We keep getting asked for a small CNC router by sign engravers, model makers and technical schools. They cut wood, plastic and some aluminium, and want a desktop machine that engraves and mills 300 x 200 mm with at least 60 mm of vertical travel. It needs a 1.5 kW spindle that runs to 24,000 rpm, takes 3.175 and 6 mm shanks, and can work for two hours at a stretch in a room where people are talking. Count on 100 N sideways at the collet and 10 kg of stock. They clamp boards up to 450 x 300 mm and 50 mm thick on a 10 mm spoilboard, using the M6 T-bolts they already own, and must be able to cut right through. Rapids of 3,500 mm/min and steps of 0.01 mm or finer are enough.

Everything, control box included, has to stand on a bench space 900 wide and 750 deep, under a shelf at 650 mm, and weigh no more than 45 kg so two people can lift it. It runs from one 230 V, 16 A socket and a computer's USB port. Chips must stay off the guides and drives. The stop button has to cut the drives for real, and nothing may start again by itself after a stop or a power cut.

We'll make about 800 a year, and I'd like parts and labour under €1,200 each. You know us: a small machining and sheet-metal shop. There's no money for casting tooling, and our press brake can't close a deep U. Buy in whatever is sensible. Simple accessories that stand apart from the machine can be left to the customer.

# The design

## What the cutting load asks for

The design load is 100 N at the collet, along or across the bed. For the X guides the worst case is the head at its lowest, where the lever to them is longest; for the gantry's foot it is the head at its highest. Rapids are short and light, so cutting force sizes the drives, not acceleration.

To cut through, the collet must come low. To clear 50 mm stock on a 10 mm spoilboard with a cutter standing out 20, its nut must rise at least 80 mm above the bed.

## What moves: the table or the gantry

| Choice | Options | Decision |
|---|---|---|
| Long axis | Moving table or moving gantry | A table for 450 mm stock sweeps 450 + 300 = 750 mm, the whole bench depth before any motor or plug. The gantry moves. |
| Drive | Belt or ball screw | A 20-tooth, 2 mm belt pulley moves 40 mm a turn: 0.025 mm a microstep, and 0.4 N m / 6.4 mm = 63 N. It fails on both step and force. |
| Guides | Profiled rails or round shafts | Rails are stiffer but need long, accurate seats. End-held shafts need only bored plates, which serves the cost aim. |
| Spindle cooling | Shaft fan or water | A fan at 24,000 rpm is noisy beside people. Water it is, with a bucket and 24 V pump that the customer supplies. |

The crossmember runs under the bed, 17 mm below it, so one central screw drives both sides. The uprights sweep back 56 mm. That puts the spindle 65 mm ahead of the middle of the foot; straight uprights would put it 121 mm ahead.

## Three axes, one drive kit

All axes share a 1.2 N m NEMA 23 stepper, a jaw coupling and a 12 x 4 ball screw. At speed I count on a third of the holding torque: 0.4 x 2π x 0.9 / 0.004 = 565 N. At a stall, 70% gives 1,190 N.

| Axis | Needed | Motor gives | Guides |
|---|---|---|---|
| Y, 300 mm | 100 N cut + 4 N to accelerate about 19 kg | 565 N | 20 mm shafts, 336 apart |
| X, 200 mm | 100 N + 2 N | 565 N | 16 mm shafts, 108 apart |
| Z, 66 mm | 100 N + 48 N weight | 565 N | 13 mm shafts, 68 apart |

All three run at 66 mm/s, which is 990 rpm at the screw. Eight microsteps give 4 / 1,600 = 0.0025 mm.

A matched angular-contact pair at the motor end takes the thrust: 1.9 kN allowed against 1.19 kN. A lock nut clamps the inner rings and a threaded retainer the outer ones, so nothing is shimmed. The far bearing floats with 1 mm behind it. The coupling is good for 5 N m.

The collet hangs 131.5 mm below the middle of the Z slide, whose bushes are 32 mm apart. A bush sees 100 x 131.5 / (2 x 32) + 25 = 230 N, and at most 48 x 72 / (2 x 32) = 54 N more from the head's weight, of its 784 N.

## Stacking the Z head

The slide is 65 mm high, because it clamps the spindle over that length. Add 66 mm of travel, a 2 mm pad below and a 16 mm buffer ring above, and the Z plates stand 149 mm apart. The X carriage is exactly that high and spaces them alone; the Z shafts are screwed at the bottom and slide at the top. With the Z motor in line above its screw, the head stops at 507 mm, so no belt is needed to fold it under the shelf.

## Keeping chips out

The bed covers Y. A flat sheet covers X and passes between carriage and slide. Three strips cover Z's screw and sides, and the front one runs through a window in the slide. Beside it are gaps of (98 − 57) / 2 = 20.5 mm, where the Z shafts stand open; bellows above and below the slide must close them, and they need room to fold, since the slide comes within 2 mm of the bottom plate.

## Making it from bar, section and sheet

| Pieces | Material | Process |
|---|---|---|
| End plates | 6063-T6 | lipped extrusion, sawn and milled |
| Rail, tray, bed sections, strips, chain shelf | 6063-T6 | extrusion, sawn and drilled |
| Bush blocks, X carriage, Z slide, clamp cap | 6061-T6 | extrusion, bored in one set-up |
| Crossmember, uprights, Z plates, nut block, motor mount, thrust housings | 6061-T6 | milled |
| Cover blocks | 6061-T6 | sawn bar, drilled and tapped |
| Handwheels | 6061-T6 | turned |
| Covers, beam, chain brackets | 5052-H32 | laser, bent where needed |
| Retainers | steel 11SMnPb30 | turned |
| Control box | steel DC01 | laser, bent, powder coated |
| Motion board | FR4 | etched, populated |

Castings are out for lack of tooling money. Aluminium keeps the lift within 45 kg. Extruding puts the constant shape into the bar, and large bores are cored 4 mm under size. Boring parallel holes in one set-up keeps them parallel.

The bed is six 60 mm sections with slots at 30 mm pitch for M6 T-bolts. The box lid has a separate left wall, since the brake can't close a U that deep.

Dowels square the gantry to the left Y housing. The right side has one dowel in a cross slot, so the shafts alone set the width.

## Bought parts and the stop circuit

Spindle, inverter, steppers, drivers, supply, screws, shafts, bushes, bearings and drag chains are bought. Open-loop steppers without encoders serve the cost aim. The spindle's ER11 nose takes collets for both shanks: the 3.175 one is fitted. A 6 mm one must be packed with the machine, as must a plug for the pump's outlet; neither is in the model yet.

The stop button breaks the coil of a self-holding 24 V contactor, which feeds the inverter and all three drivers. The box's fan (0.1 A) and an outlet for the customer's pump (up to 0.7 A) hang on the X driver's terminals, so behind the contactor too, through a 1 A fuse. After a stop or power cut the contactor stays open until someone presses start. No mains reaches the button.

## Hoses and cables

Two enclosed chains carry the moving lines. The first takes the X and Z motor cables, the spindle cable and two 8 mm water tubes; the second takes the same less X. They lie in two layers and are tied before each chain and after the last.

## Assembly and service

1. Push bushes into their blocks, and build the screws. Each X and Y thrust housing is slid back 35 mm while its lock nut is tightened, because no spanner reaches the nut afterwards.
2. Join the end plates with shafts and screw, then fit the crossmember.
3. Build the Z head on the carriage, close the gantry with its uprights, and screw it down from below.
4. Fit the rail, tray, covers and bed; clamp the spindle square to the bed.
5. Lay chains, cables and tubes; test the water; wire the box.

Couplings are tightened through 7 mm windows, so a motor comes off without opening its bearings.

## Check against the brief

| Target | Verdict |
|---|---|
| 300 x 200 mm, 60 mm vertical | Vertical met: 66. 300 x 200 is only nominal, buffer to buffer, with no overrun for tolerances: the Y buffer post must be shorter and the X collars wider apart |
| 1.5 kW, 24,000 rpm, both shanks | Power and speed met by the spindle's rating; 6 mm shanks wait for their collet, since the 3.175 one alone can't hold 6 mm |
| 50 mm stock on 10 mm spoilboard | Met: 95.5 − 20 − 10 = 65.5 mm |
| Cut through | Met only by sliding the spindle in its clamp. As set, the lowest nut is 29.5 above the bed, so a 20 mm cutter enters the spoilboard by 0.5, and with longer cutters boards up to 42 mm can be cut through (10 + 2 x 42 = 94 of 95.5). A 50 mm board needs a cutter standing out 51 and the spindle 16 higher, which clears the board by only 0.5. So set it 25 higher: that clears by 9.5, and the nut can still come down to 54.5 above the bed, while cutting 0.5 into the spoilboard needs only 10 + 51 − 0.5 = 60.5. |
| 450 x 300 boards, M6 T-bolts | Met: bed 360 x 540, slots 6.5 over 11 x 5 for DIN 787 M6 |
| 10 kg stock | To be tested for sag |
| 100 N at the collet | Met for drives and Z bushes; stiffness to be tested once the X shafts are settled |
| 3,500 mm/min; 0.01 mm | Speed met on all three axes (3,960). At 33 mm/s Z would reach only 1,980, and at 66 its motor still gives 565 N for the 148 N needed; step met: 0.0025 commanded |
| 900 x 750 x 650 mm | Met: about 730 x 670 x 560 with box and hoses, without the customer's bucket |
| 45 kg | Met by estimate: under 40 kg |
| 230 V, 16 A; USB | USB met. Mains to be tested: the inverter draws 13 A at full load, which leaves 3 A for the 24 V supply. A mains pump would need a second socket, so the customer's is a 24 V one on a fused outlet of the box, behind the contactor. It must run during that test. |
| Chips off guides and drives | Missed on the Z shafts until they have bellows; the rest to be tested |
| Stop, no self-restart | Met by the contactor circuit for the spindle, all three axes, the pump and the box's cooling fan, which would come back with the mains if it were fed from ahead of the contactor. Without its brake, the head may still sink |
| Two hours, quiet | To be tested |
| €1,200 | Not costed, which must be done before release; round shafts, open-loop motors and sawn sections serve it |

Weak spots I must test, cure or put to the buyer:

- **X shafts.** With the head low, 100 N fore and aft puts 50 + 100 x 171.5 / 108 = 209 N on the lower shaft. At mid-span it bends 0.11 mm with fully held ends and 0.44 mm with free ones, and the tool moves more, 0.3 to 1.2 mm. Heavy cuts will not be accurate; finishing passes must be light. This stays open: X needs thicker shafts or profiled rails, unless the buyer agrees to such cuts.
- **Bed.** It is held only at its ends. 10 kg at mid-length over four sections would bend them about 0.06 mm if they were solid (25 N each, 525 mm span); with their slots they bend more. We must ask how much sag is allowed; for less, the sections must be thicker.
- **Inverter heat.** It needs measuring at full load, and the box's left side must stand clear of a wall.
- **Z without power.** Only detent torque and friction hold the head, against 48 x 0.004 / 2π = 0.031 N m. It may sink, cutter first, onto a hand, so the Z motor needs a spring-applied brake that lets go only while its driver is both fed by the contactor and enabled by the motion board. That need is missed. Still to be worked out are a motor with a rear shaft to carry the brake, the switch for it on the motion board, and a way for its two wires through the plugs and both chains. The brake also makes the head taller.
- **No limit switches.** Zero is touched off, and a lost step goes unnoticed. If the customers can't work so, the axes need switches and the motion board inputs for them.

The model that follows doesn't have the Z brake or bellows. Please don't release the machine until they are in.

design.py (build123d, millimetres) builds the pieces and their assembly, and ends with product, the parts list, where each made piece names the folder of its shop programs. Its other words: bodies: what moves as one, the first standing still; joins: how the copies of a body hold; joints: a tree, each at 0 in the pose drawn; stops: copies that meet at the end of a range; loops: pins that close a linkage; couples: gears, screws, belts and cables; cables: drawn only; order: each copy with the way it comes from, and how far; show: about six seconds of the product at work; carries: the load of its use; yearly: how many are made in a year; spec: the ratings, loads, sizes and flows of such a product; drives: what moves each axis; tools: tool points with their payload; unit: two parts of one bought reducer or screw. Part 1 of 4:

FILE: design.py
"""Desktop moving-gantry CNC router, 300 x 200 mm, with a 1.5 kW water-cooled spindle and its control box."""

import math
from collections import namedtuple

from build123d import *


# At its lowest the collet nut is 29.5 over the bed: a cutter that stands out 20 cuts through into the usual 10 mm spoilboard
Y_RANGE, X_RANGE, Z_RANGE = (-147, 153), (-115, 85), (-48.5, 17.5)
# The frame has room for more, so buffers end each axis, in line with its screw or on both of its shafts
BUFFER_D, BUFFER_L, BUFFER_Z, BUFFER_STUD, POST_L = 20, 15, 78, 8, 80  # Y: the crossmember meets them
COLLAR_D, COLLAR_L, COLLAR_PAD, COLLAR_SCREW_AT = 34, 13, 2, (4, 12.5, 8.5)  # X
RING_D, RING_L, PAD_T, RING_GRIP = 27, 16, 2, 0.3  # Z: rings above the slide, pads below it

# ---- Fits and threads
LEAD_IN = 0.5  # chamfer at the mouth of every seat
# Cut edges of plates, covers, brackets and sections are broken 0.2 to 0.5 before the coat, and drawn square
SLIP = 0.02  # off the diameter of a shaft or spigot that slides into an H7 bore
JOURNAL_PRESS = 0.008  # on the ground journal, m5, under a floating bearing
PITCH = {3: 0.5, 4: 0.7, 5: 0.8, 6: 1.0, 8: 1.25, 30: 1.0}  # M30 is a fine thread
CLEARANCE = {3: 3.4, 4: 4.5, 5: 5.5, 6: 6.6, 8: 9.0}
CAP_HEAD = {3: (5.5, 2.5), 4: (7, 3), 5: (8.5, 4), 6: (10, 5), 8: (13, 6)}  # ISO 4762: diameter, key
PAN_HEAD = {3: (5.6, 2.4), 4: (8, 3.1)}  # ISO 7045: diameter, height
COUNTERBORE = {4: 8, 5: 10, 6: 11, 8: 14}
CLINCH = {3: (4.2, 6.3, 1.5), 4: (5.4, 7.9, 2)}  # self-clinching nuts: shank, body, height
DOWEL_D, DOWEL_L = 5, 12  # m6 in H7, shut in between two blind holes
DOWEL_FLOAT = 1  # each way, in a slot: of two dowels, one stands in a hole and one in a slot that points at it, so their distance is free

# ---- Base
BASE_W, BASE_L = 400, 540
FOOT_H, FOOT_D, FOOT_TOP, FOOT_X, FOOT_STUD = 13, 30, 20, 177, 14
RAIL_T, RAIL_W, RAIL_H, RAIL_SCREW_Z = 4, 40, 44, 44
TRAY_X, TRAY_W, TRAY_H = -208, 88, 42
PLATE_T, PLATE_H, LIP_W, LIP_H, LIP_R = 15, 84, 23, 8, 2
PLATE_Z = FOOT_H + RAIL_T
BED_Z = PLATE_Z + PLATE_H
BED_COUNT, BED_W, BED_T, SLOT_PITCH, SLOT_FLOOR = 6, 60, 15, 30, 3.5
# Half widths and heights: a neck of 6.5 over the 11 x 5 undercut of DIN 650 size 6, for DIN 787 M6 T-bolts and DIN 508 M5 nuts; the bed's screws lie under it
TOP_SLOT = [(3.25, BED_T), (3.25, 11), (5.5, 11), (5.5, 6), (4, 6), (4, SLOT_FLOOR)]
UNDER_SLOT = [(3.25, 0), (3.25, 3), (5.5, 3), (5.5, 8.5), (3.25, 8.5), (3.25, 12)]
EDGE_SLOT = [(0, 3), (2, 3), (2, 5.3), (7.7, 5.3)]  # depth, half height
BED_EDGE = BED_W / 2 - 0.2  # a joint of 0.4 takes up the tolerance of the sections
STRIP_W, STRIP_H, STRIP_T = 20, 22, 2
BED_XS = [(k - (BED_COUNT - 1) / 2) * BED_W for k in range(BED_COUNT)]

# ---- Guides: hardened shafts h6, two linear ball bushes on each; DIN 472 circlips keep those of Y and X
Guide = namedtuple("Guide", "d span screw bush_d bush_l clip_t groove_d lug", defaults=(0, 0, 0))
Y_GUIDE = Guide(20, 336, 8, 32, 42, 1.2, 33.7, 5.4)
X_GUIDE = Guide(16, 108, 8, 28, 37, 1.2, 29.4, 4.8)
Z_GUIDE = Guide(13, 68, 5, 23, 32)  # 784 N static a bush; they fill the slide's height, so set screws catch in their grooves
BUSH_GROOVE_AT, BUSH_GROOVE_W, BUSH_GROOVE_DEEP = 0.345, 1.5, 0.6  # a sleeve's own ring grooves, at that share of its length from the middle
SHAFT_SEAT, SHAFT_TAP = 2.5, 20  # depth of a shaft's pocket and of the thread in its end
SHAFT_SLIDE, END_FLOAT = 4, 1  # a Z shaft's upper end slides in its pocket; the room beyond it, and behind each floating bearing
BORE_STOCK = 4  # off the diameter of an extruded hole, which is roughed out before it is bored

# ---- Drives; stations along a screw count from its motor's flange
MOTOR_W, MOTOR_L, MOTOR_FLANGE, MOTOR_PITCH, MOTOR_PILOT, MOTOR_SHAFT = 56.4, 56, 5, 47.14, 38.1, 21  # NEMA 23
MOTOR_LEAD = 47  # where the cable leaves, behind the flange
CONNECTOR_W, CONNECTOR_L, CONNECTOR_SOCKET_L = 9, 25, 16  # in line in each motor's lead
SCREW_D, LEAD, BALL_CIRCLE, TRACK_R, END_D, END_FLAT = 12, 4, 12.5, 1.25, 8, 3.5  # 1204 ball screw
NUT_D, NUT_L, NUT_FLANGE, NUT_FLATS, NUT_FLANGE_T, NUT_PCD = 24, 30, 40, 30, 10, 32  # SFU1204 nut
THRUST, FLOATING = (10, 26, 8, 15.1), (8, 22, 7, 12.5)  # 7000 and 608 bearings: bore, outside, width, inner ring
COUPLING_D, COUPLING_L, COUPLING_AT, HUB_L, HUB_SCREW_AT = 25, 30, 2.5, 10, (8, 3, 5)  # jaw coupling with clamping hubs
JAW_R, JAW_L, JAW_ANGLE, SPIDER_BORE = 6.5, 9, 46, 9
# The fixed end is a matched angular-contact pair, face to face. The lock nut clamps its inner rings solid against the screw's shoulder,
# and the threaded retainer its outer rings against the seat's floor, whatever their widths
SCREW_END_AT, LOCK_THREAD_AT, LOCK_NUT_L, THRUST_AT = 23, 33, 8, 41
SHOULDER_AT = THRUST_AT + 2 * THRUST[2]
RETAINER_D, RETAINER_L, RETAINER_NOSE, RETAINER_SLOT, RETAINER_TAP = 30, 7, (25.5, 2), (4, 2), 6.5
THRUST_SEAT_AT = LOCK_THREAD_AT + RETAINER_TAP + 3 * PITCH[RETAINER_D]
HOUSING_W, HOUSING_H, HOUSING_FLOOR, HOUSING_SCREWS, SPIGOT_D, SPIGOT_L = 56, 42, 4, (44, 30), 36, 3
HOUSING_L = SHOULDER_AT + HOUSING_FLOOR - PLATE_T
HOUSING_BACK = 35  # the housing is slid back this far along its screw while the lock nut is tightened and its pegs are set
COUPLING_ROOM, RING_SHOULDER, WINDOW_D = 31, 21, 7
WINDOW_AT = COUPLING_AT + COUPLING_L - HUB_SCREW_AT[2]  # a key reaches the coupling here: from below on Y, through the back beam on X, from the left on Z
FLOATING_SUNK = 0.5  # of the 608 below the plate's face
FLOATING_SEAT = FLOATING_SUNK + FLOATING[2] + END_FLOAT
WHEEL_D, WHEEL_HUB, WHEEL_BOSS, WHEEL_ZS, WHEEL_BORE = 30, 24, 12, (1, 6.5, 13.5), 9

# ---- Y axis and gantry
Y_Z = 46
GANTRY_Y, CROSS_W, CROSS_T, CROSS_Z = 307, 100, 15, 69  # middle of the gantry's foot; crossmember
GANTRY_W = 436
GANTRY_IN = GANTRY_W / 2 - PLATE_T
BLOCK_TOP = CROSS_Z - Y_Z
BUSH_BLOCK_W, BUSH_BLOCK_BELOW, BUSH_BLOCK_CORNER, BUSH_BLOCK_SCREWS = 52, 22, 10, (40, 70)
BLOCK_DOWEL_YS = (-44, 44)  # in line with a row of screws; they square the gantry to the Y shafts
NUT_BLOCK_W, NUT_BLOCK_L, NUT_BLOCK_BELOW, NUT_BLOCK_SCREWS = 50, 40, 20, (37, 24)
NUT_BLOCK_Y = (NUT_BLOCK_L - CROSS_W) / 2
UPRIGHT_Z, UPRIGHT_KNEE, UPRIGHT_NECK, UPRIGHT_TOP = CROSS_Z + CROSS_T, 121, 240, 409
HEAD_FRONT, HEAD_BACK, HEAD_R, KNEE_R = 313, 392, 8, 12
FOOT_SCREW_YS, FOOT_SCREW_HOLE, FOOT_DOWEL_YS = (-36, 0, 36), 7, (-18, 18)

# ---- X axis and its covers
X_Y, X_Z = 363, 317
COVER_T, X_COVER_Y, X_COVER_H = 1.5, 338, 145
COVER_BLOCK, COVER_BLOCK_L, COVER_BOLT_Z, COVER_SCREW_Z = 10, 20, 63.5, 57
COVER_BLOCK_Y = X_COVER_Y + COVER_T + COVER_BLOCK / 2
COVER_BLOCK_X = GANTRY_IN - COVER_BLOCK / 2
BEAM_T, BEAM_R, BEAM_Z, BEAM_LIP, BEAM_SCREW_ZS, SHELF_SCREW_ZS = 3, 3, 226, 16, (357, 395), (249, 265)
TOP_COVER_Y, TOP_SCREW_YS = 347, (362, 382)
SHELF_W, SHELF_T, SHELF_Z = 40, 3, 280
SADDLE_AT = (361, 217)

# ---- X carriage and Z axis
HEAD_X, Z_Y, SPINDLE_Y = 15, 314, 242
CARRIAGE_W, CARRIAGE_T, CARRIAGE_H, CARRIAGE_SCREWS, CARRIAGE_DOWELS = 98, 45, 149, (82, 32), 50
Z_PLATE_T, Z_PLATE_FRONT, Z_SIDE_W, Z_FRONT_W = 12, 27, 48, 57
Z_PLATE_BACK = X_Y - Z_Y + CARRIAGE_T / 2
Z_TOP, Z_BOTTOM = X_Z + CARRIAGE_H / 2, X_Z - CARRIAGE_H / 2  # the plates' inner faces
MOUNT_W, MOUNT_H, MOUNT_R, MOUNT_SCREWS = 57, 47, 2, (42, 30)
Z_MOTOR_Z = Z_TOP + Z_PLATE_T + MOUNT_H
SLIDE_Z, SLIDE_H, SLIDE_W, SLIDE_BACK = 293, 65, 96, 19
SLIDE_WINDOW = (60, -33, -19)  # width, front and back: the front cover passes through it
CLAMP_W, CLAMP_EAR, CLAMP_NOSE, CLAMP_FLAT, CLAMP_SLOPE, CLAMP_STEP, CLAMP_GAP = 93, 20, 38, 32, 64, (19, 23), 1
CLAMP_SCREWS = (80, 36)

# ---- Spindle; heights count from the lower rim of its body
SPINDLE_D, SPINDLE_L, SPINDLE_Z, SPINDLE_SEAMS = 65, 168, 229, (14.5, 145)
NOSE_D, NOSE_L, COLLET_NUT_Z, COLLET_NUT_L = 47, 6.5, -35, 14
STATOR_D, ROTOR_D, STATOR_ZS, WATER_RS = 48, 28, (40, 118), (26.5, 30)
SPINDLE_BEARING, SPINDLE_BEARING_ZS = (15, 32, 18), (-1, 138)  # pairs of 7002
FITTING_R, FITTING_ANGLES, FITTING_H, SOCKET_Z, PLUG_H = 24, (221, 165), 27, 174, 54

# ---- Drag chains: enclosed, 24 x 32 outside
LINK_P, LINK_H, LINK_W, LINK_WALL, LINK_COVER, LINKS, LINK_BEND = 35, 24, 32, 4, 2, 10, 44
CHAIN_END_L, CHAIN_END_HOLES = 38, (19, 31)
Chain = namedtuple("Chain", "name on to start way radius end")  # start: the fixed pin; end: the moving pin, along way
Y_CHAIN = Chain("Y chain", "frame", "gantry", (-235.5, 236, PLATE_Z + LINK_H / 2), (0, -1, 0), 50, -24)
X_CHAIN = Chain("X chain", "gantry", "carriage", (-47, 416, SHELF_Z + LINK_H / 2), (1, 0, 0), 70, 32)
BRACKET_T, BRACKET_R, BRACKET_LEG, BRACKET_SCREW = 3, 3, 26, 17
Y_BRACKET_Y, Y_BRACKET_W, Y_BRACKET_L, Y_BRACKET_PITCH = 289, 36, 34, 18
Y_BRACKET_Z = Y_CHAIN.start[2] + 2 * Y_CHAIN.radius - LINK_H / 2
X_BRACKET_W, X_BRACKET_PITCH = 52, 20
X_BRACKET_Z = X_CHAIN.start[2] + 2 * X_CHAIN.radius - LINK_H / 2 - BRACKET_T
X_BRACKET_ARM = [(X_BRACKET_W / 2, 14), (X_BRACKET_W / 2, 30), (0, 55), (-40, 55), (-40, 90), (-100, 90), (-100, 57), (-87, 57), (-44, 14), (-X_BRACKET_W / 2, 14)]  # clear of the chain's bend
TIE_TRAY_Y, TIE_SHELF_X, TIE_BRACKET_X = 500, -150, -77  # where the bundle is tied down before each chain and after the last

# ---- Control box; places count from the middle of its lower front edge
BOX_AT = (-405, 177, 7)
BOX_W, BOX_L, BOX_H, BOX_T, BOX_R = 172, 300, 225, 1.2, 1.2
FLANGE_W, FLANGE_ZS, FLANGE_YS, FLANGE_HOLE = 18, (22, 215), (4, BOX_L - 4), 11.5  # on both panels and along the floor
LID_OVER, LID_SKIRT, LID_SCREW_ZS, SIDE_SCREW_ZS = 4, 180, (35, 199), (35, 165)
ROCKER_AT, ROCKER_CUT, STOP_AT, KNOB_AT = (-28, 180), (22, 28.5), (38, 180), (38, 131)
ROCKER_SWING, STOP_TRAVEL, KNOB_SWING, POT_LUG = 14, 4, 300, 7.8
BOX_FOOT_D, BOX_FOOT_X, BOX_FOOT_Y = 22, 72, 16
FAN_AT, FAN_W, FAN_T, FAN_PITCH, GRILLE_RS = (35, 172), 80, 25, 71.5, (19, 27, 35)
INLET_AT, INLET_CUT, INLET_PITCH, FUSE_AT = (-48, 140), (32.5, 24.5), 42, (-26, 182)  # IEC 60320 C20
START_AT, START_TRAVEL, CONTROL_FUSE_AT, PROBE_AT = (-26, 208), 2.5, (58, 108), (58, 76)  # on the rear panel
COOLING_FUSE_AT, PUMP_AT = (-49, 212), (-72, 212)  # there too: the fuse for fan and pump, and the pump's outlet
EARTH_AT, BOND_AT = (-58, 195), (60, 48)  # clinched studs: the first stands inward, the second outward for the machine's frame
FRAME_EARTH_AT = (-150, 85)  # on the rear plate
EARTH_LAND, TAG_T, TAG_L, WASHER_T, NUT_T = 14, 0.8, 14, 0.5, 3.2  # each earth point has a land that is masked from the coat
TAG_BARRELS = (3.4, 5)  # for 1.5 and 4 mm2
TAG_ANGLES = (0, 50, -50)  # inside: the inlet's tag lowest, then the inverter's and the supply's, each on a toothed washer under its own nut
MOTOR_SOCKETS, SPINDLE_SOCKET = [(-20, 85), (14, 85), (-20, 45)], (14, 45)  # GX16 for X, Y and Z, GX20
USB_CUT, VENT_SIZE, VENT_PITCH, VENTS = (13.5, 12.5), (6, 40), 10, 16  # USB type B
SIDE_VENTS_AT = (115, 145)  # from the front, and height
FLOOR_VENTS = [((55, 160), 5), ((58, 233), 4)]  # middle and count; cool air enters beside the heat sinks
SUPPLY_AT, SUPPLY_SIZE, SUPPLY_PITCH = (-65, 185), (30, 215, 115), 150
DRIVER_XS, DRIVER_Y, DRIVER_SIZE, DRIVER_PITCH = (-18, 19, 56), 71, (34, 118, 76), 112
INVERTER_AT, INVERTER_SIZE, INVERTER_PITCH = (-4, 206), (68, 132, 102), 122
CONTACTOR_AT, CONTACTOR_SIZE, CONTACTOR_HOLES, POLE_PITCH, POLE_Y = (-60, 46), (45, 58, 57), [(17.5, -25), (-17.5, 25)], 8.7, 13
POLES = ("live", "neutral", "drivers", "hold", "coil")  # the contactor's terminals, from the left
UNIT_FOOT = 3
BOARD_AT, BOARD_SIZE, BOARD_T, BOARD_R, STANDOFF_L = (58, 242), (50, 110), 1.6, 2, 10
BOARD_SCREWS = [(x, y) for x in (-20, 20) for y in (-49, 32)]
BOARD_HEADERS = {"X": (-13, -32), "Y": (-13, -16), "Z": (-13, 0), "stop": (17, -37), "run": (17, -21), "probe": (17, -8)}

# ---- Hole patterns. side: the face that the tool comes from; places: the mouths' middles
WAY = {"+X": (1, 0, 0), "-X": (-1, 0, 0), "+Y": (0, 1, 0), "-Y": (0, -1, 0), "+Z": (0, 0, 1), "-Z": (0, 0, -1)}
Holes = namedtuple("Holes", "kind d side places depth through sink_d sink angle", defaults=(False, 0, 0, 0))
BOTH = (-1, 1)


def tapped(m, side, places, depth, through=False):
    return Holes("tap", m, side, places, depth, through)


def drilled(d, side, places, depth):
    return Holes("drill", d, side, places, depth, True)


def clear(m, side, places, depth, sink=0):
    """Clearance holes for a screw, counterbored by sink."""
    return Holes("drill", CLEARANCE[m], side, places, depth, True, COUNTERBORE[m] if sink else 0, sink)


def doweled(side, places):
    """Blind holes for half a dowel."""
    return Holes("ream", DOWEL_D, side, places, DOWEL_L / 2 + 0.5)


def dowel_slot(side, place, along):
    """A blind slot along "X" or "Y" for half a dowel, H7 across."""
    return doweled(side, [place])._replace(kind="slot", angle={"X": 0, "Y": 90}[along])


def seat(d, side, places, depth, through=False):
    """An H7 bore with a lead-in, flat-bottomed unless it goes through."""
    return Holes("seat", d, side, places, depth, through)


def recess(d, side, places, depth, through=False):
    return Holes("recess", d, side, places, depth, through)


def clip_grooves(guide, side, places, length):
    """The circlip grooves at one end of bores of that length, whose bushes sit in the middle."""
    return Holes("groove", guide.groove_d, side, places, length / 2 - guide.bush_l, False, guide.bush_d, guide.clip_t + 0.1)


def corners(across, along):
    return [(u * across / 2, v * along / 2) for u in BOTH for v in BOTH]


MOTOR_HOLES = corners(MOTOR_PITCH, MOTOR_PITCH)
NUT_HOLES = corners(NUT_PCD / math.sqrt(2), NUT_PCD / math.sqrt(2))
ENDS = (PLATE_T / 2, BASE_L - PLATE_T / 2)  # the end plates' middles

# End plates: the origin is where the Y screw's axis meets the outer face, +y points inward
PLATE_LOW, PLATE_HIGH = PLATE_Z - Y_Z, BED_Z - Y_Z
PLATE_SECTION = [(0, PLATE_LOW), (PLATE_T, PLATE_LOW), (PLATE_T, PLATE_HIGH - LIP_H), (LIP_W, PLATE_HIGH - LIP_H), (LIP_W, PLATE_HIGH), (0, PLATE_HIGH)]
Y_SHAFT_XS = [s * Y_GUIDE.span / 2 for s in BOTH]
Y_SHAFT_SCREWS = clear(8, "-Y", [(x, 0, 0) for x in Y_SHAFT_XS], PLATE_T, 8.5)
PLATE_HOLES = [
    Y_SHAFT_SCREWS,
    seat(Y_GUIDE.d, "+Y", [(x, PLATE_T, 0) for x in Y_SHAFT_XS], SHAFT_SEAT),
    tapped(4, "+Z", [(x + s * SLOT_PITCH / 2, ENDS[0], PLATE_HIGH) for x in BED_XS for s in BOTH], 11),
    tapped(4, "+Z", [(s * (BASE_W - STRIP_W) / 2, ENDS[0], PLATE_HIGH) for s in BOTH], 11),
    tapped(6, "-Z", [(s * FOOT_X, ENDS[0], PLATE_LOW) for s in BOTH], 12),
    tapped(6, "+Y", [(0, PLATE_T, BUFFER_Z - Y_Z)], BUFFER_STUD + 1.5),
]
FRONT_PLATE_HOLES = PLATE_HOLES + [
    recess(14, "-Y", [(0, 0, 0)], PLATE_T, True),
    seat(FLOATING[1], "-Y", [(0, 0, 0)], FLOATING_SEAT),
    tapped(4, "+X", [(BASE_W / 2, ENDS[0], RAIL_SCREW_Z - Y_Z)], 10),
]
FRAME_EARTH_HOLE = tapped(4, "-Y", [(-FRAME_EARTH_AT[0], 0, FRAME_EARTH_AT[1] - Y_Z)], 10)
REAR_PLATE_HOLES = PLATE_HOLES + [
    seat(SPIGOT_D, "+Y", [(0, PLATE_T, 0)], PLATE_T, True),
    seat(MOTOR_PILOT + 0.1, "-Y", [(0, 0, 0)], 2),
    tapped(5, "-Y", [(x, 0, z) for x, z in MOTOR_HOLES], PLATE_T, True),
    tapped(4, "+Y", [(x, PLATE_T, z) for x, z in corners(*HOUSING_SCREWS)], PLATE_T, True),
    tapped(4, "-X", [(-BASE_W / 2, ENDS[0], RAIL_SCREW_Z - Y_Z)], 10),
    FRAME_EARTH_HOLE,
]

# Sections along the bed: the origin is at the front end, on the underside
RAIL_X = BASE_W / 2 + RAIL_T
RAIL_SECTION = [(0, 0), (0, RAIL_H), (-RAIL_T, RAIL_H), (-RAIL_T, RAIL_T), (-RAIL_W, RAIL_T), (-RAIL_W, 0)]
RAIL_SCREWS = clear(4, "+X", [(0, y, RAIL_SCREW_Z - FOOT_H) for y in ENDS], RAIL_T)
RAIL_HOLES = [RAIL_SCREWS, clear(6, "-Z", [(FOOT_X - RAIL_X, y, 0) for y in ENDS], RAIL_T)]
TRAY_HALF = [(TRAY_W / 2, 0), (TRAY_W / 2, RAIL_T), (RAIL_T / 2, RAIL_T), (RAIL_T / 2, TRAY_H)]
TRAY_SECTION = TRAY_HALF + [(-x, z) for x, z in reversed(TRAY_HALF)]
TRAY_NUTS = drilled(CLINCH[4][0], "-Z", [(Y_CHAIN.start[0] - TRAY_X, y, 0) for y in (*[Y_CHAIN.start[1] + u for u in CHAIN_END_HOLES], TIE_TRAY_Y)], RAIL_T)
TRAY_HOLES = [TRAY_NUTS, clear(6, "-Z", [(-FOOT_X - TRAY_X, y, 0) for y in ENDS], RAIL_T)]
BED_HALF = [
    *reversed(UNDER_SLOT), (BED_EDGE, 0),
    *[(BED_EDGE - deep, BED_T / 2 - half) for deep, half in EDGE_SLOT], *[(BED_EDGE - deep, BED_T / 2 + half) for deep, half in reversed(EDGE_SLOT)],
    (BED_EDGE, BED_T), *[(SLOT_PITCH / 2 + half, z) for half, z in TOP_SLOT], *[(SLOT_PITCH / 2 - half, z) for half, z in reversed(TOP_SLOT)],
]
BED_SECTION = BED_HALF + [(-x, z) for x, z in reversed(BED_HALF)]
BED_SCREWS = clear(4, "+Z", [(s * SLOT_PITCH / 2, y, SLOT_FLOOR) for s in BOTH for y in ENDS], SLOT_FLOOR)
BED_HOLES = [drilled(COUNTERBORE[4], "+Z", [(x, y, BED_T) for x, y, _ in BED_SCREWS.places], BED_T - TOP_SLOT[1][1]), BED_SCREWS]  # the heads pass the slots' lips
STRIP_SECTION = [(0, 0), (0, STRIP_H), (-STRIP_T, STRIP_H), (-STRIP_T, STRIP_T), (-STRIP_W, STRIP_T), (-STRIP_W, 0)]
STRIP_SCREWS = clear(4, "+Z", [(-STRIP_W / 2, y, STRIP_T) for y in ENDS], STRIP_T)

# Blocks under the crossmember: the origin is in the middle of the bore
BUSH_BLOCK_HALF = [(BUSH_BLOCK_W / 2 - BUSH_BLOCK_CORNER, -BUSH_BLOCK_BELOW), (BUSH_BLOCK_W / 2, BUSH_BLOCK_CORNER - BUSH_BLOCK_BELOW), (BUSH_BLOCK_W / 2, BLOCK_TOP)]
BUSH_BLOCK_SECTION = BUSH_BLOCK_HALF + [(-x, z) for x, z in reversed(BUSH_BLOCK_HALF)]
BLOCK_DOWELS = doweled("+Z", [(BUSH_BLOCK_SCREWS[0] / 2, y, BLOCK_TOP) for y in BLOCK_DOWEL_YS])
BUSH_BLOCK_HOLES = [
    BLOCK_DOWELS,
    seat(Y_GUIDE.bush_d, "-Y", [(0, -CROSS_W / 2, 0)], CROSS_W, True),
    clip_grooves(Y_GUIDE, "-Y", [(0, -CROSS_W / 2, 0)], CROSS_W),
    clip_grooves(Y_GUIDE, "+Y", [(0, CROSS_W / 2, 0)], CROSS_W),
    tapped(5, "+Z", [(x, y, BLOCK_TOP) for x, y in corners(*BUSH_BLOCK_SCREWS)], 12),
]
NUT_BLOCK_HOLES = [
    seat(NUT_D, "-Y", [(0, -NUT_BLOCK_L / 2, 0)], NUT_BLOCK_L, True),
    tapped(4, "-Y", [(x, -NUT_BLOCK_L / 2, z) for x, z in NUT_HOLES], 12),
    tapped(5, "+Z", [(x, y, BLOCK_TOP) for x, y in corners(*NUT_BLOCK_SCREWS)], 12),
]

# Crossmember: the origin is in the middle of its underside
UPRIGHT_XS = [s * (GANTRY_W - PLATE_T) / 2 for s in BOTH]
BLOCK_SCREWS = clear(5, "+Z", [(at + x, y, CROSS_T) for at in Y_SHAFT_XS for x, y in corners(*BUSH_BLOCK_SCREWS)]
                     + [(x, NUT_BLOCK_Y + y, CROSS_T) for x, y in corners(*NUT_BLOCK_SCREWS)], CROSS_T, 5.5)
UPRIGHT_SCREWS = clear(6, "-Z", [(x, y, 0) for x in UPRIGHT_XS for y in FOOT_SCREW_YS], CROSS_T, 6.5)._replace(d=FOOT_SCREW_HOLE)


def cross_dowels(side, xs, ys, z):
    """A hole and a slot square the left-hand piece. The right-hand one has one dowel, in a slot along x: the shafts alone set the widths."""
    (left, right), (front, rear) = xs, ys
    return [doweled(side, [(left, front, z)]), dowel_slot(side, (left, rear, z), "Y"), dowel_slot(side, (right, front, z), "X")]


FOOT_DOWELS = cross_dowels("+Z", UPRIGHT_XS, FOOT_DOWEL_YS, CROSS_T)
UNDER_DOWELS = cross_dowels("-Z", [x + BUSH_BLOCK_SCREWS[0] / 2 for x in Y_SHAFT_XS], BLOCK_DOWEL_YS, 0)
CROSS_HOLES = [BLOCK_SCREWS, UPRIGHT_SCREWS, *FOOT_DOWELS, *UNDER_DOWELS]

# Uprights: the origin is where the X screw's axis meets the middle of the plate
UPRIGHT_OUTLINE = [(y - X_Y, z - X_Z) for y, z in [
    (GANTRY_Y - CROSS_W / 2, UPRIGHT_Z), (GANTRY_Y + CROSS_W / 2, UPRIGHT_Z), (GANTRY_Y + CROSS_W / 2, UPRIGHT_KNEE), (HEAD_BACK, UPRIGHT_NECK),
    (HEAD_BACK, UPRIGHT_TOP), (HEAD_FRONT, UPRIGHT_TOP), (HEAD_FRONT, UPRIGHT_NECK), (GANTRY_Y - CROSS_W / 2, UPRIGHT_KNEE)]]
X_SHAFT_ZS = [s * X_GUIDE.span / 2 for s in BOTH]


def upright_holes(out):
    """The holes that both uprights have; out is -1 for the left one. The first two patterns take screws from outside."""
    outer, inner = ("+X", "-X")[::out]
    face = out * PLATE_T / 2
    return [
        clear(8, outer, [(face, 0, z) for z in X_SHAFT_ZS], PLATE_T, 8.5),
        clear(5, outer, [(face, COVER_BLOCK_Y - X_Y, s * COVER_BOLT_Z) for s in BOTH], PLATE_T, 8),
        seat(X_GUIDE.d, inner, [(-face, 0, z) for z in X_SHAFT_ZS], SHAFT_SEAT),
        tapped(6, "-Z", [(0, GANTRY_Y + y - X_Y, UPRIGHT_Z - X_Z) for y in FOOT_SCREW_YS], 14),
        doweled("-Z", [(0, GANTRY_Y + y - X_Y, UPRIGHT_Z - X_Z) for y in FOOT_DOWEL_YS[:1 if out > 0 else 2]]),
        tapped(4, "+Y", [(0, HEAD_BACK - X_Y, z - X_Z) for z in SHELF_SCREW_ZS + BEAM_SCREW_ZS], 12),
        tapped(3, "+Z", [(0, y - X_Y, UPRIGHT_TOP - X_Z) for y in TOP_SCREW_YS], 8),
    ]


RIGHT_UPRIGHT_HOLES = upright_holes(1) + [
    recess(14, "+X", [(PLATE_T / 2, 0, 0)], PLATE_T, True),
    seat(FLOATING[1], "+X", [(PLATE_T / 2, 0, 0)], FLOATING_SEAT),
]
LEFT_UPRIGHT_HOLES = upright_holes(-1) + [
    seat(SPIGOT_D, "+X", [(PLATE_T / 2, 0, 0)], PLATE_T, True),
    seat(MOTOR_PILOT + 0.1, "-X", [(-PLATE_T / 2, 0, 0)], 2),
    tapped(5, "-X", [(-PLATE_T / 2, y, z) for y, z in MOTOR_HOLES], PLATE_T, True),
    tapped(4, "+X", [(PLATE_T / 2, y, z) for z, y in corners(*HOUSING_SCREWS)], PLATE_T, True),
    tapped(4, "-X", [(-PLATE_T / 2, SADDLE_AT[0] - X_Y, SADDLE_AT[1] - X_Z)], PLATE_T, True),
    tapped(4, "-X", [(-PLATE_T / 2, Y_BRACKET_Y + s * Y_BRACKET_PITCH / 2 - X_Y, Y_BRACKET_Z - BRACKET_SCREW - X_Z) for s in BOTH], 10),
]

# Gantry covers, drawn flat with their outer face up
BEAM_H, TOP_COVER_W, X_COVER_L = UPRIGHT_TOP - BEAM_Z, HEAD_BACK + BEAM_T - TOP_COVER_Y, 2 * GANTRY_IN - 1
BEAM_STEP, BEAM_LIP_L = UPRIGHT_NECK - BEAM_Z, 2 * GANTRY_IN - 2  # below its ends, the beam turns in between the uprights
BEAM_SCREWS = clear(4, "+Z", [(x, z - BEAM_Z, BEAM_T) for x in UPRIGHT_XS for z in BEAM_SCREW_ZS], BEAM_T)
BEAM_WINDOW = drilled(WINDOW_D, "+Z", [(GANTRY_W / 2 - WINDOW_AT, X_Z + HUB_SCREW_AT[0] - BEAM_Z, BEAM_T)], BEAM_T)
BEAM_HOLES = [BEAM_SCREWS, BEAM_WINDOW, clear(4, "+Z", [(x, z - BEAM_Z, BEAM_T) for x in UPRIGHT_XS for z in SHELF_SCREW_ZS], BEAM_T)]
TOP_COVER_SCREWS = clear(3, "+Z", [(x, y - TOP_COVER_Y, COVER_T) for x in UPRIGHT_XS for y in TOP_SCREW_YS], COVER_T)
X_COVER_SCREWS = clear(3, "+Z", [(x, y, COVER_T) for x, y in corners(2 * COVER_BLOCK_X, 2 * COVER_SCREW_Z)], COVER_T)
COVER_BLOCK_STEP = (COVER_BOLT_Z - COVER_SCREW_Z) / 2
COVER_BLOCK_HOLES = [
    tapped(5, "+X", [(COVER_BLOCK / 2, 0, COVER_BLOCK_STEP)], COVER_BLOCK, True),
    tapped(3, "-Y", [(0, -COVER_BLOCK / 2, -COVER_BLOCK_STEP)], COVER_BLOCK, True),
]
SHELF_Y = HEAD_BACK + BEAM_T
SHELF_SECTION = [(0, 0), (0, -SHELF_W), (SHELF_T, -SHELF_W), (SHELF_T, -SHELF_T), (SHELF_W, -SHELF_T), (SHELF_W, 0)]
SHELF_SCREWS = clear(4, "+Y", [(x, SHELF_T, z - SHELF_Z) for x in UPRIGHT_XS for z in SHELF_SCREW_ZS], SHELF_T)
SHELF_NUTS = drilled(CLINCH[4][0], "-Z", [(x, X_CHAIN.start[1] - SHELF_Y, -SHELF_T) for x in (*[X_CHAIN.start[0] - u for u in CHAIN_END_HOLES], TIE_SHELF_X)], SHELF_T)

# Chain brackets: the origin is at the outside of the corner
Y_BRACKET_SCREWS = clear(4, "-X", [(-BRACKET_T, s * Y_BRACKET_PITCH / 2, -BRACKET_SCREW) for s in BOTH], BRACKET_T)
Y_BRACKET_NUTS = drilled(CLINCH[4][0], "-Z", [(Y_CHAIN.start[0] + GANTRY_W / 2, Y_CHAIN.start[1] - Y_CHAIN.end + u - Y_BRACKET_Y, -BRACKET_T) for u in CHAIN_END_HOLES], BRACKET_T)
X_BRACKET_Y = Z_Y + MOUNT_W / 2
X_BRACKET_SCREWS = clear(4, "+Y", [(s * X_BRACKET_PITCH / 2, BRACKET_T, BRACKET_SCREW) for s in BOTH], BRACKET_T)
X_BRACKET_NUTS = drilled(CLINCH[4][0], "-Z", [(x - HEAD_X, X_CHAIN.start[1] - X_BRACKET_Y, 0) for x in (*[X_CHAIN.start[0] + X_CHAIN.end - u for u in CHAIN_END_HOLES], TIE_BRACKET_X)], BRACKET_T)

# X carriage: the origin is in the middle of the nut's bore
CARRIAGE_DOWEL_AT = {end: [(s * CARRIAGE_DOWELS / 2, end * CARRIAGE_SCREWS[1] / 2) for s in BOTH] for end in BOTH}  # under and on top
CARRIAGE_HOLES = [
    seat(X_GUIDE.bush_d, "+X", [(CARRIAGE_W / 2, 0, z) for z in X_SHAFT_ZS], CARRIAGE_W, True),
    seat(NUT_D, "+X", [(CARRIAGE_W / 2, 0, 0)], CARRIAGE_W, True),
    tapped(4, "+X", [(CARRIAGE_W / 2, y, z) for y, z in NUT_HOLES], 12),
    *[clip_grooves(X_GUIDE, side, [(s * CARRIAGE_W / 2, 0, z) for z in X_SHAFT_ZS], CARRIAGE_W) for s, side in zip(BOTH, ("-X", "+X"))],
    *[tapped(5, side, [(x, y, s * CARRIAGE_H / 2) for x, y in corners(*CARRIAGE_SCREWS)], 11) for s, side in zip(BOTH, ("-Z", "+Z"))],
    *[doweled(side, [(x, y, s * CARRIAGE_H / 2) for x, y in CARRIAGE_DOWEL_AT[s]]) for s, side in zip(BOTH, ("-Z", "+Z"))],
]

# Z plates: the origin is where the Z screw's axis meets the inner face
Z_SHAFT_XS = [s * Z_GUIDE.span / 2 for s in BOTH]


def z_plate_holes(out):
    """The holes that both Z plates have; out is 1 for the top one. The first pattern takes screws from outside."""
    outer, inner = ("+Z", "-Z")[::out]
    face = out * Z_PLATE_T
    left, right = [(x, X_Y - Z_Y + y, 0) for x, y in CARRIAGE_DOWEL_AT[out]]
    return [
        clear(5, outer, [(x, X_Y - Z_Y + y, face) for x, y in corners(*CARRIAGE_SCREWS)], Z_PLATE_T, 5.5),
        doweled(inner, [left]),
        dowel_slot(inner, right, "X"),
        *[tapped(3, side, [(x, y, face / 2)], 5.5) for side, x, y in (("+X", CARRIAGE_W / 2, 0), ("-X", -CARRIAGE_W / 2, 0), ("-Y", 0, -Z_PLATE_FRONT))],
    ]


THRUST_SUNK = SHOULDER_AT - MOUNT_H  # of the bearing pair in the top plate
Z_TOP_HOLES = z_plate_holes(1) + [
    seat(Z_GUIDE.d, "-Z", [(x, 0, 0) for x in Z_SHAFT_XS], SHAFT_SLIDE + END_FLOAT),
    tapped(4, "+Z", [(x, y, Z_PLATE_T) for x, y in corners(*MOUNT_SCREWS)], Z_PLATE_T, True),
    recess(RING_SHOULDER, "+Z", [(0, 0, Z_PLATE_T)], Z_PLATE_T, True),
    seat(THRUST[1], "+Z", [(0, 0, Z_PLATE_T)], THRUST_SUNK),
]
Z_SHAFT_SCREWS = clear(5, "-Z", [(x, 0, -Z_PLATE_T) for x in Z_SHAFT_XS], Z_PLATE_T, 5.5)
Z_BOTTOM_HOLES = z_plate_holes(-1) + [
    Z_SHAFT_SCREWS,
    seat(Z_GUIDE.d, "+Z", [(x, 0, 0) for x in Z_SHAFT_XS], SHAFT_SEAT),
    recess(16, "+Z", [(0, 0, 0)], Z_PLATE_T, True),
    seat(FLOATING[1], "+Z", [(0, 0, 0)], FLOATING_SEAT),
]
Z_COVER_H = CARRIAGE_H + 2 * Z_PLATE_T
Z_SIDE_SCREWS = clear(3, "+Z", [(Z_PLATE_FRONT - Z_SIDE_W / 2, s * (CARRIAGE_H + Z_PLATE_T) / 2, COVER_T) for s in BOTH], COVER_T)
Z_FRONT_SCREWS = clear(3, "+Z", [(0, s * (CARRIAGE_H + Z_PLATE_T) / 2, COVER_T) for s in BOTH], COVER_T)
MOUNT_WELLS = recess(COUNTERBORE[4], "+Z", [(x, y, MOUNT_H) for x, y in corners(*MOUNT_SCREWS)], 16)
MOUNT_HOLES = [
    MOUNT_WELLS,
    recess(COUPLING_ROOM, "+Z", [(0, 0, MOUNT_H)], LOCK_THREAD_AT),
    tapped(RETAINER_D, "+Z", [(0, 0, MOUNT_H - LOCK_THREAD_AT)], RETAINER_TAP),
    seat(THRUST[1], "-Z", [(0, 0, 0)], MOUNT_H - THRUST_SEAT_AT, True),
    seat(MOTOR_PILOT + 0.1, "+Z", [(0, 0, MOUNT_H)], 2),
    tapped(5, "+Z", [(x, y, MOUNT_H) for x, y in MOTOR_HOLES], 13),
    clear(4, "-Z", [(x, y, 0) for x, y in corners(*MOUNT_SCREWS)], MOUNT_H - MOUNT_WELLS.depth),
    tapped(4, "+Y", [(s * X_BRACKET_PITCH / 2, MOUNT_W / 2, X_BRACKET_Z + BRACKET_SCREW - Z_TOP - Z_PLATE_T) for s in BOTH], 10),
    drilled(WINDOW_D, "-X", [(-MOUNT_W / 2, HUB_SCREW_AT[0], MOUNT_H - WINDOW_AT)], MOUNT_W / 2 - 8),
]

# Z slide and clamp cap: the origins are on the Z screw's and the spindle's axis, on the underside
REACH = Z_Y - SPINDLE_Y
SLIDE_HALF = [(CLAMP_W / 2, CLAMP_GAP / 2 - REACH), (CLAMP_W / 2, CLAMP_STEP[0] - REACH), (SLIDE_W / 2, CLAMP_STEP[1] - REACH), (SLIDE_W / 2, SLIDE_BACK)]
SLIDE_OUTLINE = SLIDE_HALF + [(-x, y) for x, y in reversed(SLIDE_HALF)]
CAP_HALF = [(CLAMP_FLAT / 2, -CLAMP_NOSE), (CLAMP_SLOPE / 2, -CLAMP_EAR), (CLAMP_W / 2, -CLAMP_EAR), (CLAMP_W / 2, -CLAMP_GAP / 2)]
CAP_OUTLINE = CAP_HALF + [(-x, y) for x, y in reversed(CAP_HALF)]
BUSH_SCREWS = tapped(4, "+Y", [(x, SLIDE_BACK, SLIDE_H / 2 + s * (0.5 - BUSH_GROOVE_AT) * Z_GUIDE.bush_l) for x in Z_SHAFT_XS for s in BOTH], SLIDE_BACK - Z_GUIDE.bush_d / 2 + 0.3, True)
SLIDE_HOLES = [
    seat(SPINDLE_D, "+Z", [(0, -REACH, SLIDE_H)], SLIDE_H, True),
    seat(Z_GUIDE.bush_d, "+Z", [(x, 0, SLIDE_H) for x in Z_SHAFT_XS], SLIDE_H, True),
    seat(NUT_D, "+Z", [(0, 0, SLIDE_H)], SLIDE_H, True),
    tapped(4, "+Z", [(x, y, SLIDE_H) for x, y in NUT_HOLES], 12),
    BUSH_SCREWS,
    tapped(8, "-Y", [(x, CLAMP_GAP / 2 - REACH, SLIDE_H / 2 + z) for x, z in corners(*CLAMP_SCREWS)], 18),
]
CLAMP_BOLTS = clear(8, "-Y", [(x, -CLAMP_EAR, SLIDE_H / 2 + z) for x, z in corners(*CLAMP_SCREWS)], CLAMP_EAR - CLAMP_GAP / 2)
CAP_HOLES = [seat(SPINDLE_D, "+Z", [(0, 0, SLIDE_H)], SLIDE_H, True), CLAMP_BOLTS]

# Thrust housing and handwheel: the screw's axis is z
HOUSING_BOLTS = [clear(4, side, [(x, y, z) for x, y in corners(*HOUSING_SCREWS)], HOUSING_L / 2) for side, z in (("+Z", HOUSING_L), ("-Z", 0))]
HOUSING_HOLES = [
    recess(COUPLING_ROOM, "-Z", [(0, 0, -SPIGOT_L)], SPIGOT_L + LOCK_THREAD_AT - PLATE_T),
    tapped(RETAINER_D, "-Z", [(0, 0, LOCK_THREAD_AT - PLATE_T)], RETAINER_TAP),
    seat(THRUST[1], "-Z", [(0, 0, THRUST_SEAT_AT - PLATE_T)], SHOULDER_AT - THRUST_SEAT_AT),
    recess(RING_SHOULDER, "+Z", [(0, 0, HOUSING_L)], HOUSING_FLOOR, True),
    *HOUSING_BOLTS,
    drilled(WINDOW_D, "+Y", [(-HUB_SCREW_AT[0], HOUSING_H / 2, WINDOW_AT - PLATE_T)], HOUSING_H / 2 - 8),
]
WHEEL_SET_SCREW = tapped(3, "+Y", [(0, WHEEL_HUB / 2, sum(WHEEL_ZS[:2]) / 2)], WHEEL_HUB / 2 - 2, True)

# Control box
BOX_YS = (FLANGE_HOLE, BOX_L - FLANGE_HOLE)
UNIT_PLACES = [(x, DRIVER_Y + s * DRIVER_PITCH / 2) for x in DRIVER_XS for s in BOTH] + [
    (INVERTER_AT[0], INVERTER_AT[1] + s * INVERTER_PITCH / 2) for s in BOTH] + [(CONTACTOR_AT[0] + x, CONTACTOR_AT[1] + y) for x, y in CONTACTOR_HOLES]
UNIT_NUTS = drilled(CLINCH[4][0], "-Z", [(x, y, 0) for x, y in UNIT_PLACES], BOX_T)
SUPPLY_SCREWS = clear(4, "-Z", [(SUPPLY_AT[0], SUPPLY_AT[1] + s * SUPPLY_PITCH / 2, 0) for s in BOTH], BOX_T)
STANDOFF_HOLES = drilled(CLINCH[3][0], "-Z", [(BOARD_AT[0] + x, BOARD_AT[1] + y, 0) for x, y in BOARD_SCREWS], BOX_T)
FLOOR_HOLES = [UNIT_NUTS, SUPPLY_SCREWS, STANDOFF_HOLES]
FRONT_HOLES = [drilled(16.2, "-Y", [(STOP_AT[0], 0, STOP_AT[1])], BOX_T), drilled(7.3, "-Y", [(KNOB_AT[0], 0, KNOB_AT[1])], BOX_T),
               drilled(3, "-Y", [(KNOB_AT[0] + POT_LUG, 0, KNOB_AT[1])], BOX_T)]
FAN_SCREWS = clear(4, "+Y", [(FAN_AT[0] + x, BOX_L, FAN_AT[1] + z) for x, z in corners(FAN_PITCH, FAN_PITCH)], BOX_T)
INLET_NUTS = drilled(CLINCH[3][0], "-Y", [(INLET_AT[0] + s * INLET_PITCH / 2, BOX_L - BOX_T, INLET_AT[1]) for s in BOTH], BOX_T)
REAR_HOLES = [FAN_SCREWS, INLET_NUTS, *[drilled(d, "+Y", [(x, BOX_L, z) for x, z in places], BOX_T) for d, places in (
    (4, [EARTH_AT, BOND_AT]), (12.2, [PROBE_AT]), (14.2, [FUSE_AT, CONTROL_FUSE_AT, COOLING_FUSE_AT]), (16.2, [*MOTOR_SOCKETS, START_AT, PUMP_AT]), (20.2, [SPINDLE_SOCKET]))]]
USB_AT = (BOARD_AT[0], STANDOFF_L + BOARD_T + 5.5)
FLANGE_NUTS = [
    drilled(CLINCH[3][0], "-X", [(BOX_W / 2 - BOX_T, y, z) for y in BOX_YS for z in LID_SCREW_ZS], BOX_T),
    drilled(CLINCH[3][0], "+X", [(BOX_T - BOX_W / 2, y, z) for y in BOX_YS for z in (*SIDE_SCREW_ZS, LID_SCREW_ZS[1])], BOX_T),
]
FLOOR_SCREW_AT = (BOX_L / 2, FLANGE_HOLE)  # lid and side are screwed to the floor's flanges too
FLOOR_NUTS = [drilled(CLINCH[3][0], side, [(s * (BOX_W / 2 - BOX_T), *FLOOR_SCREW_AT)], BOX_T) for s, side in zip(BOTH, ("+X", "-X"))]
LID_SCREWS = [
    clear(3, "+X", [(BOX_W / 2 + BOX_T, y, z) for y in BOX_YS for z in LID_SCREW_ZS] + [(BOX_W / 2 + BOX_T, *FLOOR_SCREW_AT)], BOX_T),
    clear(3, "-X", [(-BOX_W / 2 - BOX_T, y, LID_SCREW_ZS[1]) for y in BOX_YS], BOX_T),
]
LID_L, SIDE_H = BOX_L + 2 * LID_OVER, LID_SKIRT - 0.3
SIDE_SCREWS = clear(3, "+Z", [(y - BOX_L / 2, z, BOX_T) for y in BOX_YS for z in SIDE_SCREW_ZS] + [(0, FLANGE_HOLE, BOX_T)], BOX_T)
POT_FLAT, KNOB_SET_SCREW = 1.5, tapped(3, "-Y", [(0, -11, 11)], 10, True)
BOARD_HOLES = drilled(3.2, "+Z", [(x, y, BOARD_T) for x, y in BOARD_SCREWS], BOARD_T)

LOW = (Align.CENTER, Align.CENTER, Align.MIN)
HIGH = (Align.CENTER, Align.CENTER, Align.MAX)


def facing(side, places):
    """A location at each place, with its z toward that side."""
    return [Location(Plane(place, z_dir=WAY[side])) for place in places]


def drill(*patterns):
    """Cuts hole patterns into the part that is being built."""
    for h in patterns:
        with Locations(*facing(h.side, h.places)):
            if h.kind == "seat" or h.sink:
                r = (h.sink_d or h.d) / 2
                Cone(r, r + LEAD_IN, LEAD_IN, align=HIGH, mode=Mode.SUBTRACT)
            if h.kind == "groove":
                with Locations((0, 0, -h.depth)):
                    Cylinder(h.d / 2, h.sink, align=LOW, mode=Mode.SUBTRACT)
            elif h.kind == "slot":
                with Locations(Rot(0, 0, h.angle)):
                    Box(2 * DOWEL_FLOAT, h.d, h.depth, align=HIGH, mode=Mode.SUBTRACT)
                    with GridLocations(2 * DOWEL_FLOAT, 0, 2, 1):
                        Hole(h.d / 2, h.depth)
            elif h.sink:
                CounterBoreHole(h.d / 2, h.sink_d / 2, h.sink, h.depth)
            else:
                Hole(h.d / 2, h.depth)
            if h.kind == "tap" and not h.through:
                Hole((h.d - PITCH[h.d]) / 2, h.depth + 3 * PITCH[h.d])
            if h.kind == "ream" and not h.through:
                Hole(h.d / 2 - 0.1, h.depth + 0.55)


def outline(points, plane=Plane.XY):
    """A sketch of the polygon through these points."""
    with BuildSketch(plane) as sketch:
        Polygon(*points, align=None)
    return sketch.sketch


def turned(points):
    """Revolves a half section (radius, height) about z, into the part that is being built."""
    revolve(outline(points, Plane.XZ), Axis.Z)


# ================================================================ Made pieces

def end_plate_section():
    with BuildSketch() as section:
        Polygon(*PLATE_SECTION, align=None)
        fillet(section.vertices().sort_by_distance(PLATE_SECTION[2])[0], LIP_R)
    return section.sketch


def end_plate(holes):
    with BuildPart() as plate:
        extrude(Plane.YZ * end_plate_section(), BASE_W / 2, both=True)
        drill(*holes)
    return plate.part


def make_front_plate():
    return end_plate(FRONT_PLATE_HOLES)


def make_rear_plate():
    return end_plate(REAR_PLATE_HOLES)


def bed_length(section, holes):
    """An extrusion as long as the base."""
    with BuildPart() as bar:
        extrude(outline(section, Plane.XZ), BASE_L, dir=(0, 1, 0))
        drill(*holes)
    return bar.part


def make_side_rail():
    return bed_length(RAIL_SECTION, RAIL_HOLES)


def make_chain_tray():
    return bed_length(TRAY_SECTION, TRAY_HOLES)


def make_bed_section():
    return bed_length(BED_SECTION, BED_HOLES)


def make_bed_strip():
    return bed_length(STRIP_SECTION, [STRIP_SCREWS])


def make_bush_block():
    with BuildPart() as block:
        extrude(outline(BUSH_BLOCK_SECTION, Plane.XZ), CROSS_W / 2, both=True)
        drill(*BUSH_BLOCK_HOLES)
    return block.part


def make_nut_block():
    with BuildPart() as block:
        with Locations((0, 0, BLOCK_TOP)):
            Box(NUT_BLOCK_W, NUT_BLOCK_L, BLOCK_TOP + NUT_BLOCK_BELOW, align=HIGH)
        drill(*NUT_BLOCK_HOLES)
    return block.part

def make_crossmember():
    with BuildPart() as bar:
        Box(GANTRY_W, CROSS_W, CROSS_T, align=LOW)
        drill(*CROSS_HOLES)
    return bar.part


def upright_side():
    with BuildSketch(Plane.YZ) as side:
        Polygon(*UPRIGHT_OUTLINE, align=None)
        for corner, radius in ((5, HEAD_R), (6, KNEE_R), (2, KNEE_R)):
            fillet(side.vertices().sort_by_distance(UPRIGHT_OUTLINE[corner])[0], radius)
    return side.sketch


def upright(holes):
    with BuildPart() as plate:
        extrude(upright_side(), PLATE_T / 2, both=True)
        drill(*holes)
    return plate.part


def make_left_upright():
    return upright(LEFT_UPRIGHT_HOLES)


def make_right_upright():
    return upright(RIGHT_UPRIGHT_HOLES)


def flat_cover(length, width, thickness, holes, along=Align.CENTER):
    with BuildPart() as cover:
        with BuildSketch():
            RectangleRounded(length, width, 1, align=(Align.CENTER, along))
        extrude(amount=thickness)
        drill(*holes)
    return cover.part


def beam_web():
    with BuildSketch() as web:
        with Locations((0, BEAM_STEP)):
            RectangleRounded(GANTRY_W, BEAM_H - BEAM_STEP, 1, align=(Align.CENTER, Align.MIN))
    return web.sketch


def make_back_beam():
    with BuildPart() as beam:
        extrude(beam_web(), BEAM_T)
        extrude(angle_section(Plane.YZ.shift_origin((0, 0, BEAM_T)), BEAM_STEP, -BEAM_LIP, BEAM_R, BEAM_T), BEAM_LIP_L / 2, both=True)
        drill(*BEAM_HOLES)
    return beam.part


def make_top_cover():
    return flat_cover(GANTRY_W, TOP_COVER_W, COVER_T, [TOP_COVER_SCREWS], Align.MIN)


def make_x_cover():
    return flat_cover(X_COVER_L, X_COVER_H, COVER_T, [X_COVER_SCREWS])


def make_z_side_cover():
    return flat_cover(Z_SIDE_W, Z_COVER_H, COVER_T, [Z_SIDE_SCREWS])


def make_z_front_cover():
    return flat_cover(Z_FRONT_W, Z_COVER_H, COVER_T, [Z_FRONT_SCREWS])


def make_cover_block():
    with BuildPart() as block:
        Box(COVER_BLOCK, COVER_BLOCK, COVER_BLOCK_L)
        drill(*COVER_BLOCK_HOLES)
    return block.part


def make_chain_shelf():
    with BuildPart() as angle:
        extrude(outline(SHELF_SECTION, Plane.YZ), GANTRY_W / 2, both=True)
        drill(SHELF_SCREWS, SHELF_NUTS)
    return angle.part


def bent_section(plane, points, inner, outer, radius, thickness):
    """The section of a bent sheet; inner and outer are the corners that the brake rounds."""
    with BuildSketch(plane) as section:
        Polygon(*points, align=None)
        for spots, r in ((inner, radius), (outer, radius + thickness)):
            fillet([v for v in section.vertices() if any(math.dist((v.X, v.Y), spot) < 0.01 for spot in spots)], r)
    return section.sketch


def angle_section(plane, leg_u, leg_v, radius, thickness):
    """A sheet bent once, with the outside of the corner at the origin; the legs' signs give their directions."""
    u, v = math.copysign(thickness, leg_u), math.copysign(thickness, leg_v)
    return bent_section(plane, [(0, 0), (leg_u, 0), (leg_u, v), (u, v), (u, leg_v), (0, leg_v)], [(u, v)], [(0, 0)], radius, thickness)


def make_y_chain_bracket():
    with BuildPart() as bracket:
        extrude(angle_section(Plane.XZ, -Y_BRACKET_L, -BRACKET_LEG, BRACKET_R, BRACKET_T), Y_BRACKET_W / 2, both=True)
        drill(Y_BRACKET_SCREWS, Y_BRACKET_NUTS)
    return bracket.part


def make_x_chain_bracket():
    with BuildPart() as bracket:
        extrude(angle_section(Plane.YZ, X_BRACKET_ARM[0][1], BRACKET_LEG, BRACKET_R, BRACKET_T), X_BRACKET_W / 2, both=True)
        extrude(outline(X_BRACKET_ARM), BRACKET_T, dir=(0, 0, 1))
        drill(X_BRACKET_SCREWS, X_BRACKET_NUTS)
    return bracket.part


def make_x_carriage():
    with BuildPart() as block:
        Box(CARRIAGE_W, CARRIAGE_T, CARRIAGE_H)
        drill(*CARRIAGE_HOLES)
    return block.part


def z_plate(out, holes):
    with BuildPart() as plate:
        with BuildSketch():
            with Locations((0, -Z_PLATE_FRONT)):
                Rectangle(CARRIAGE_W, Z_PLATE_FRONT + Z_PLATE_BACK, align=(Align.CENTER, Align.MIN))
        extrude(amount=out * Z_PLATE_T)
        drill(*holes)
    return plate.part


def make_z_top_plate():
    return z_plate(1, Z_TOP_HOLES)


def make_z_bottom_plate():
    return z_plate(-1, Z_BOTTOM_HOLES)


def make_z_motor_mount():
    with BuildPart() as mount:
        with BuildSketch():
            RectangleRounded(MOUNT_W, MOUNT_W, MOUNT_R)
        extrude(amount=MOUNT_H)
        drill(*MOUNT_HOLES)
    return mount.part


def slide_section():
    width, front, back = SLIDE_WINDOW
    with BuildSketch() as section:
        Polygon(*SLIDE_OUTLINE, align=None)
        with Locations((0, (front + back) / 2)):
            RectangleRounded(width, back - front, 1, mode=Mode.SUBTRACT)
    return section.sketch


def make_z_slide():
    with BuildPart() as slide:
        extrude(slide_section(), SLIDE_H, dir=(0, 0, 1))
        drill(*SLIDE_HOLES)
    return slide.part


def make_clamp_cap():
    with BuildPart() as cap:
        extrude(outline(CAP_OUTLINE), SLIDE_H, dir=(0, 0, 1))
        drill(*CAP_HOLES)
    return cap.part


def make_thrust_housing():
    with BuildPart() as housing:
        with BuildSketch():
            RectangleRounded(HOUSING_W, HOUSING_H, MOUNT_R)
        extrude(amount=HOUSING_L)
        Cylinder((SPIGOT_D - SLIP) / 2, SPIGOT_L, align=HIGH)
        chamfer(housing.edges().group_by(Axis.Z)[0], LEAD_IN)
        drill(*HOUSING_HOLES)
    return housing.part


def make_bearing_retainer():
    r, bore, (nose_d, nose_l), start = RETAINER_D / 2, RING_SHOULDER / 2, RETAINER_NOSE, 0.7 * PITCH[RETAINER_D]
    with BuildPart() as ring:  # its nose bears on the outer ring alone
        turned([(bore, 0), (r, 0), (r, RETAINER_L - nose_l - start), (r - start, RETAINER_L - nose_l), (nose_d / 2, RETAINER_L - nose_l), (nose_d / 2, RETAINER_L), (bore, RETAINER_L)])
        with PolarLocations(0, 2, 0, 180):  # for a tube spanner
            Box(2 * RETAINER_D, *RETAINER_SLOT, align=LOW, mode=Mode.SUBTRACT)
    return ring.part


def make_handwheel():
    hub, disc, face = WHEEL_ZS
    with BuildPart() as wheel:
        turned([(END_D / 2, -FLOATING_SUNK), (WHEEL_BOSS / 2, -FLOATING_SUNK), (WHEEL_BOSS / 2, hub), (WHEEL_HUB / 2, hub), (WHEEL_HUB / 2, disc), (WHEEL_D / 2, disc),
                (WHEEL_D / 2, face), (CLEARANCE[3] / 2, face), (CLEARANCE[3] / 2, WHEEL_BORE), (END_D / 2, WHEEL_BORE)])
        rims = wheel.edges().filter_by(GeomType.CIRCLE)
        chamfer([*rims.group_by(SortBy.RADIUS)[-1], rims.group_by(Axis.Z)[0].sort_by(SortBy.RADIUS)[0]], LEAD_IN)
        drill(WHEEL_SET_SCREW)
    return wheel.part


def front_cutouts():
    with BuildSketch() as cut:
        with Locations(ROCKER_AT):
            Rectangle(*ROCKER_CUT)
    return cut.sketch


def floor_cutouts():
    with BuildSketch() as cut:
        for middle, count in FLOOR_VENTS:
            with Locations(middle):
                with GridLocations(VENT_PITCH, 0, count, 1):
                    SlotOverall(VENT_SIZE[1], VENT_SIZE[0], rotation=90)
    return cut.sketch
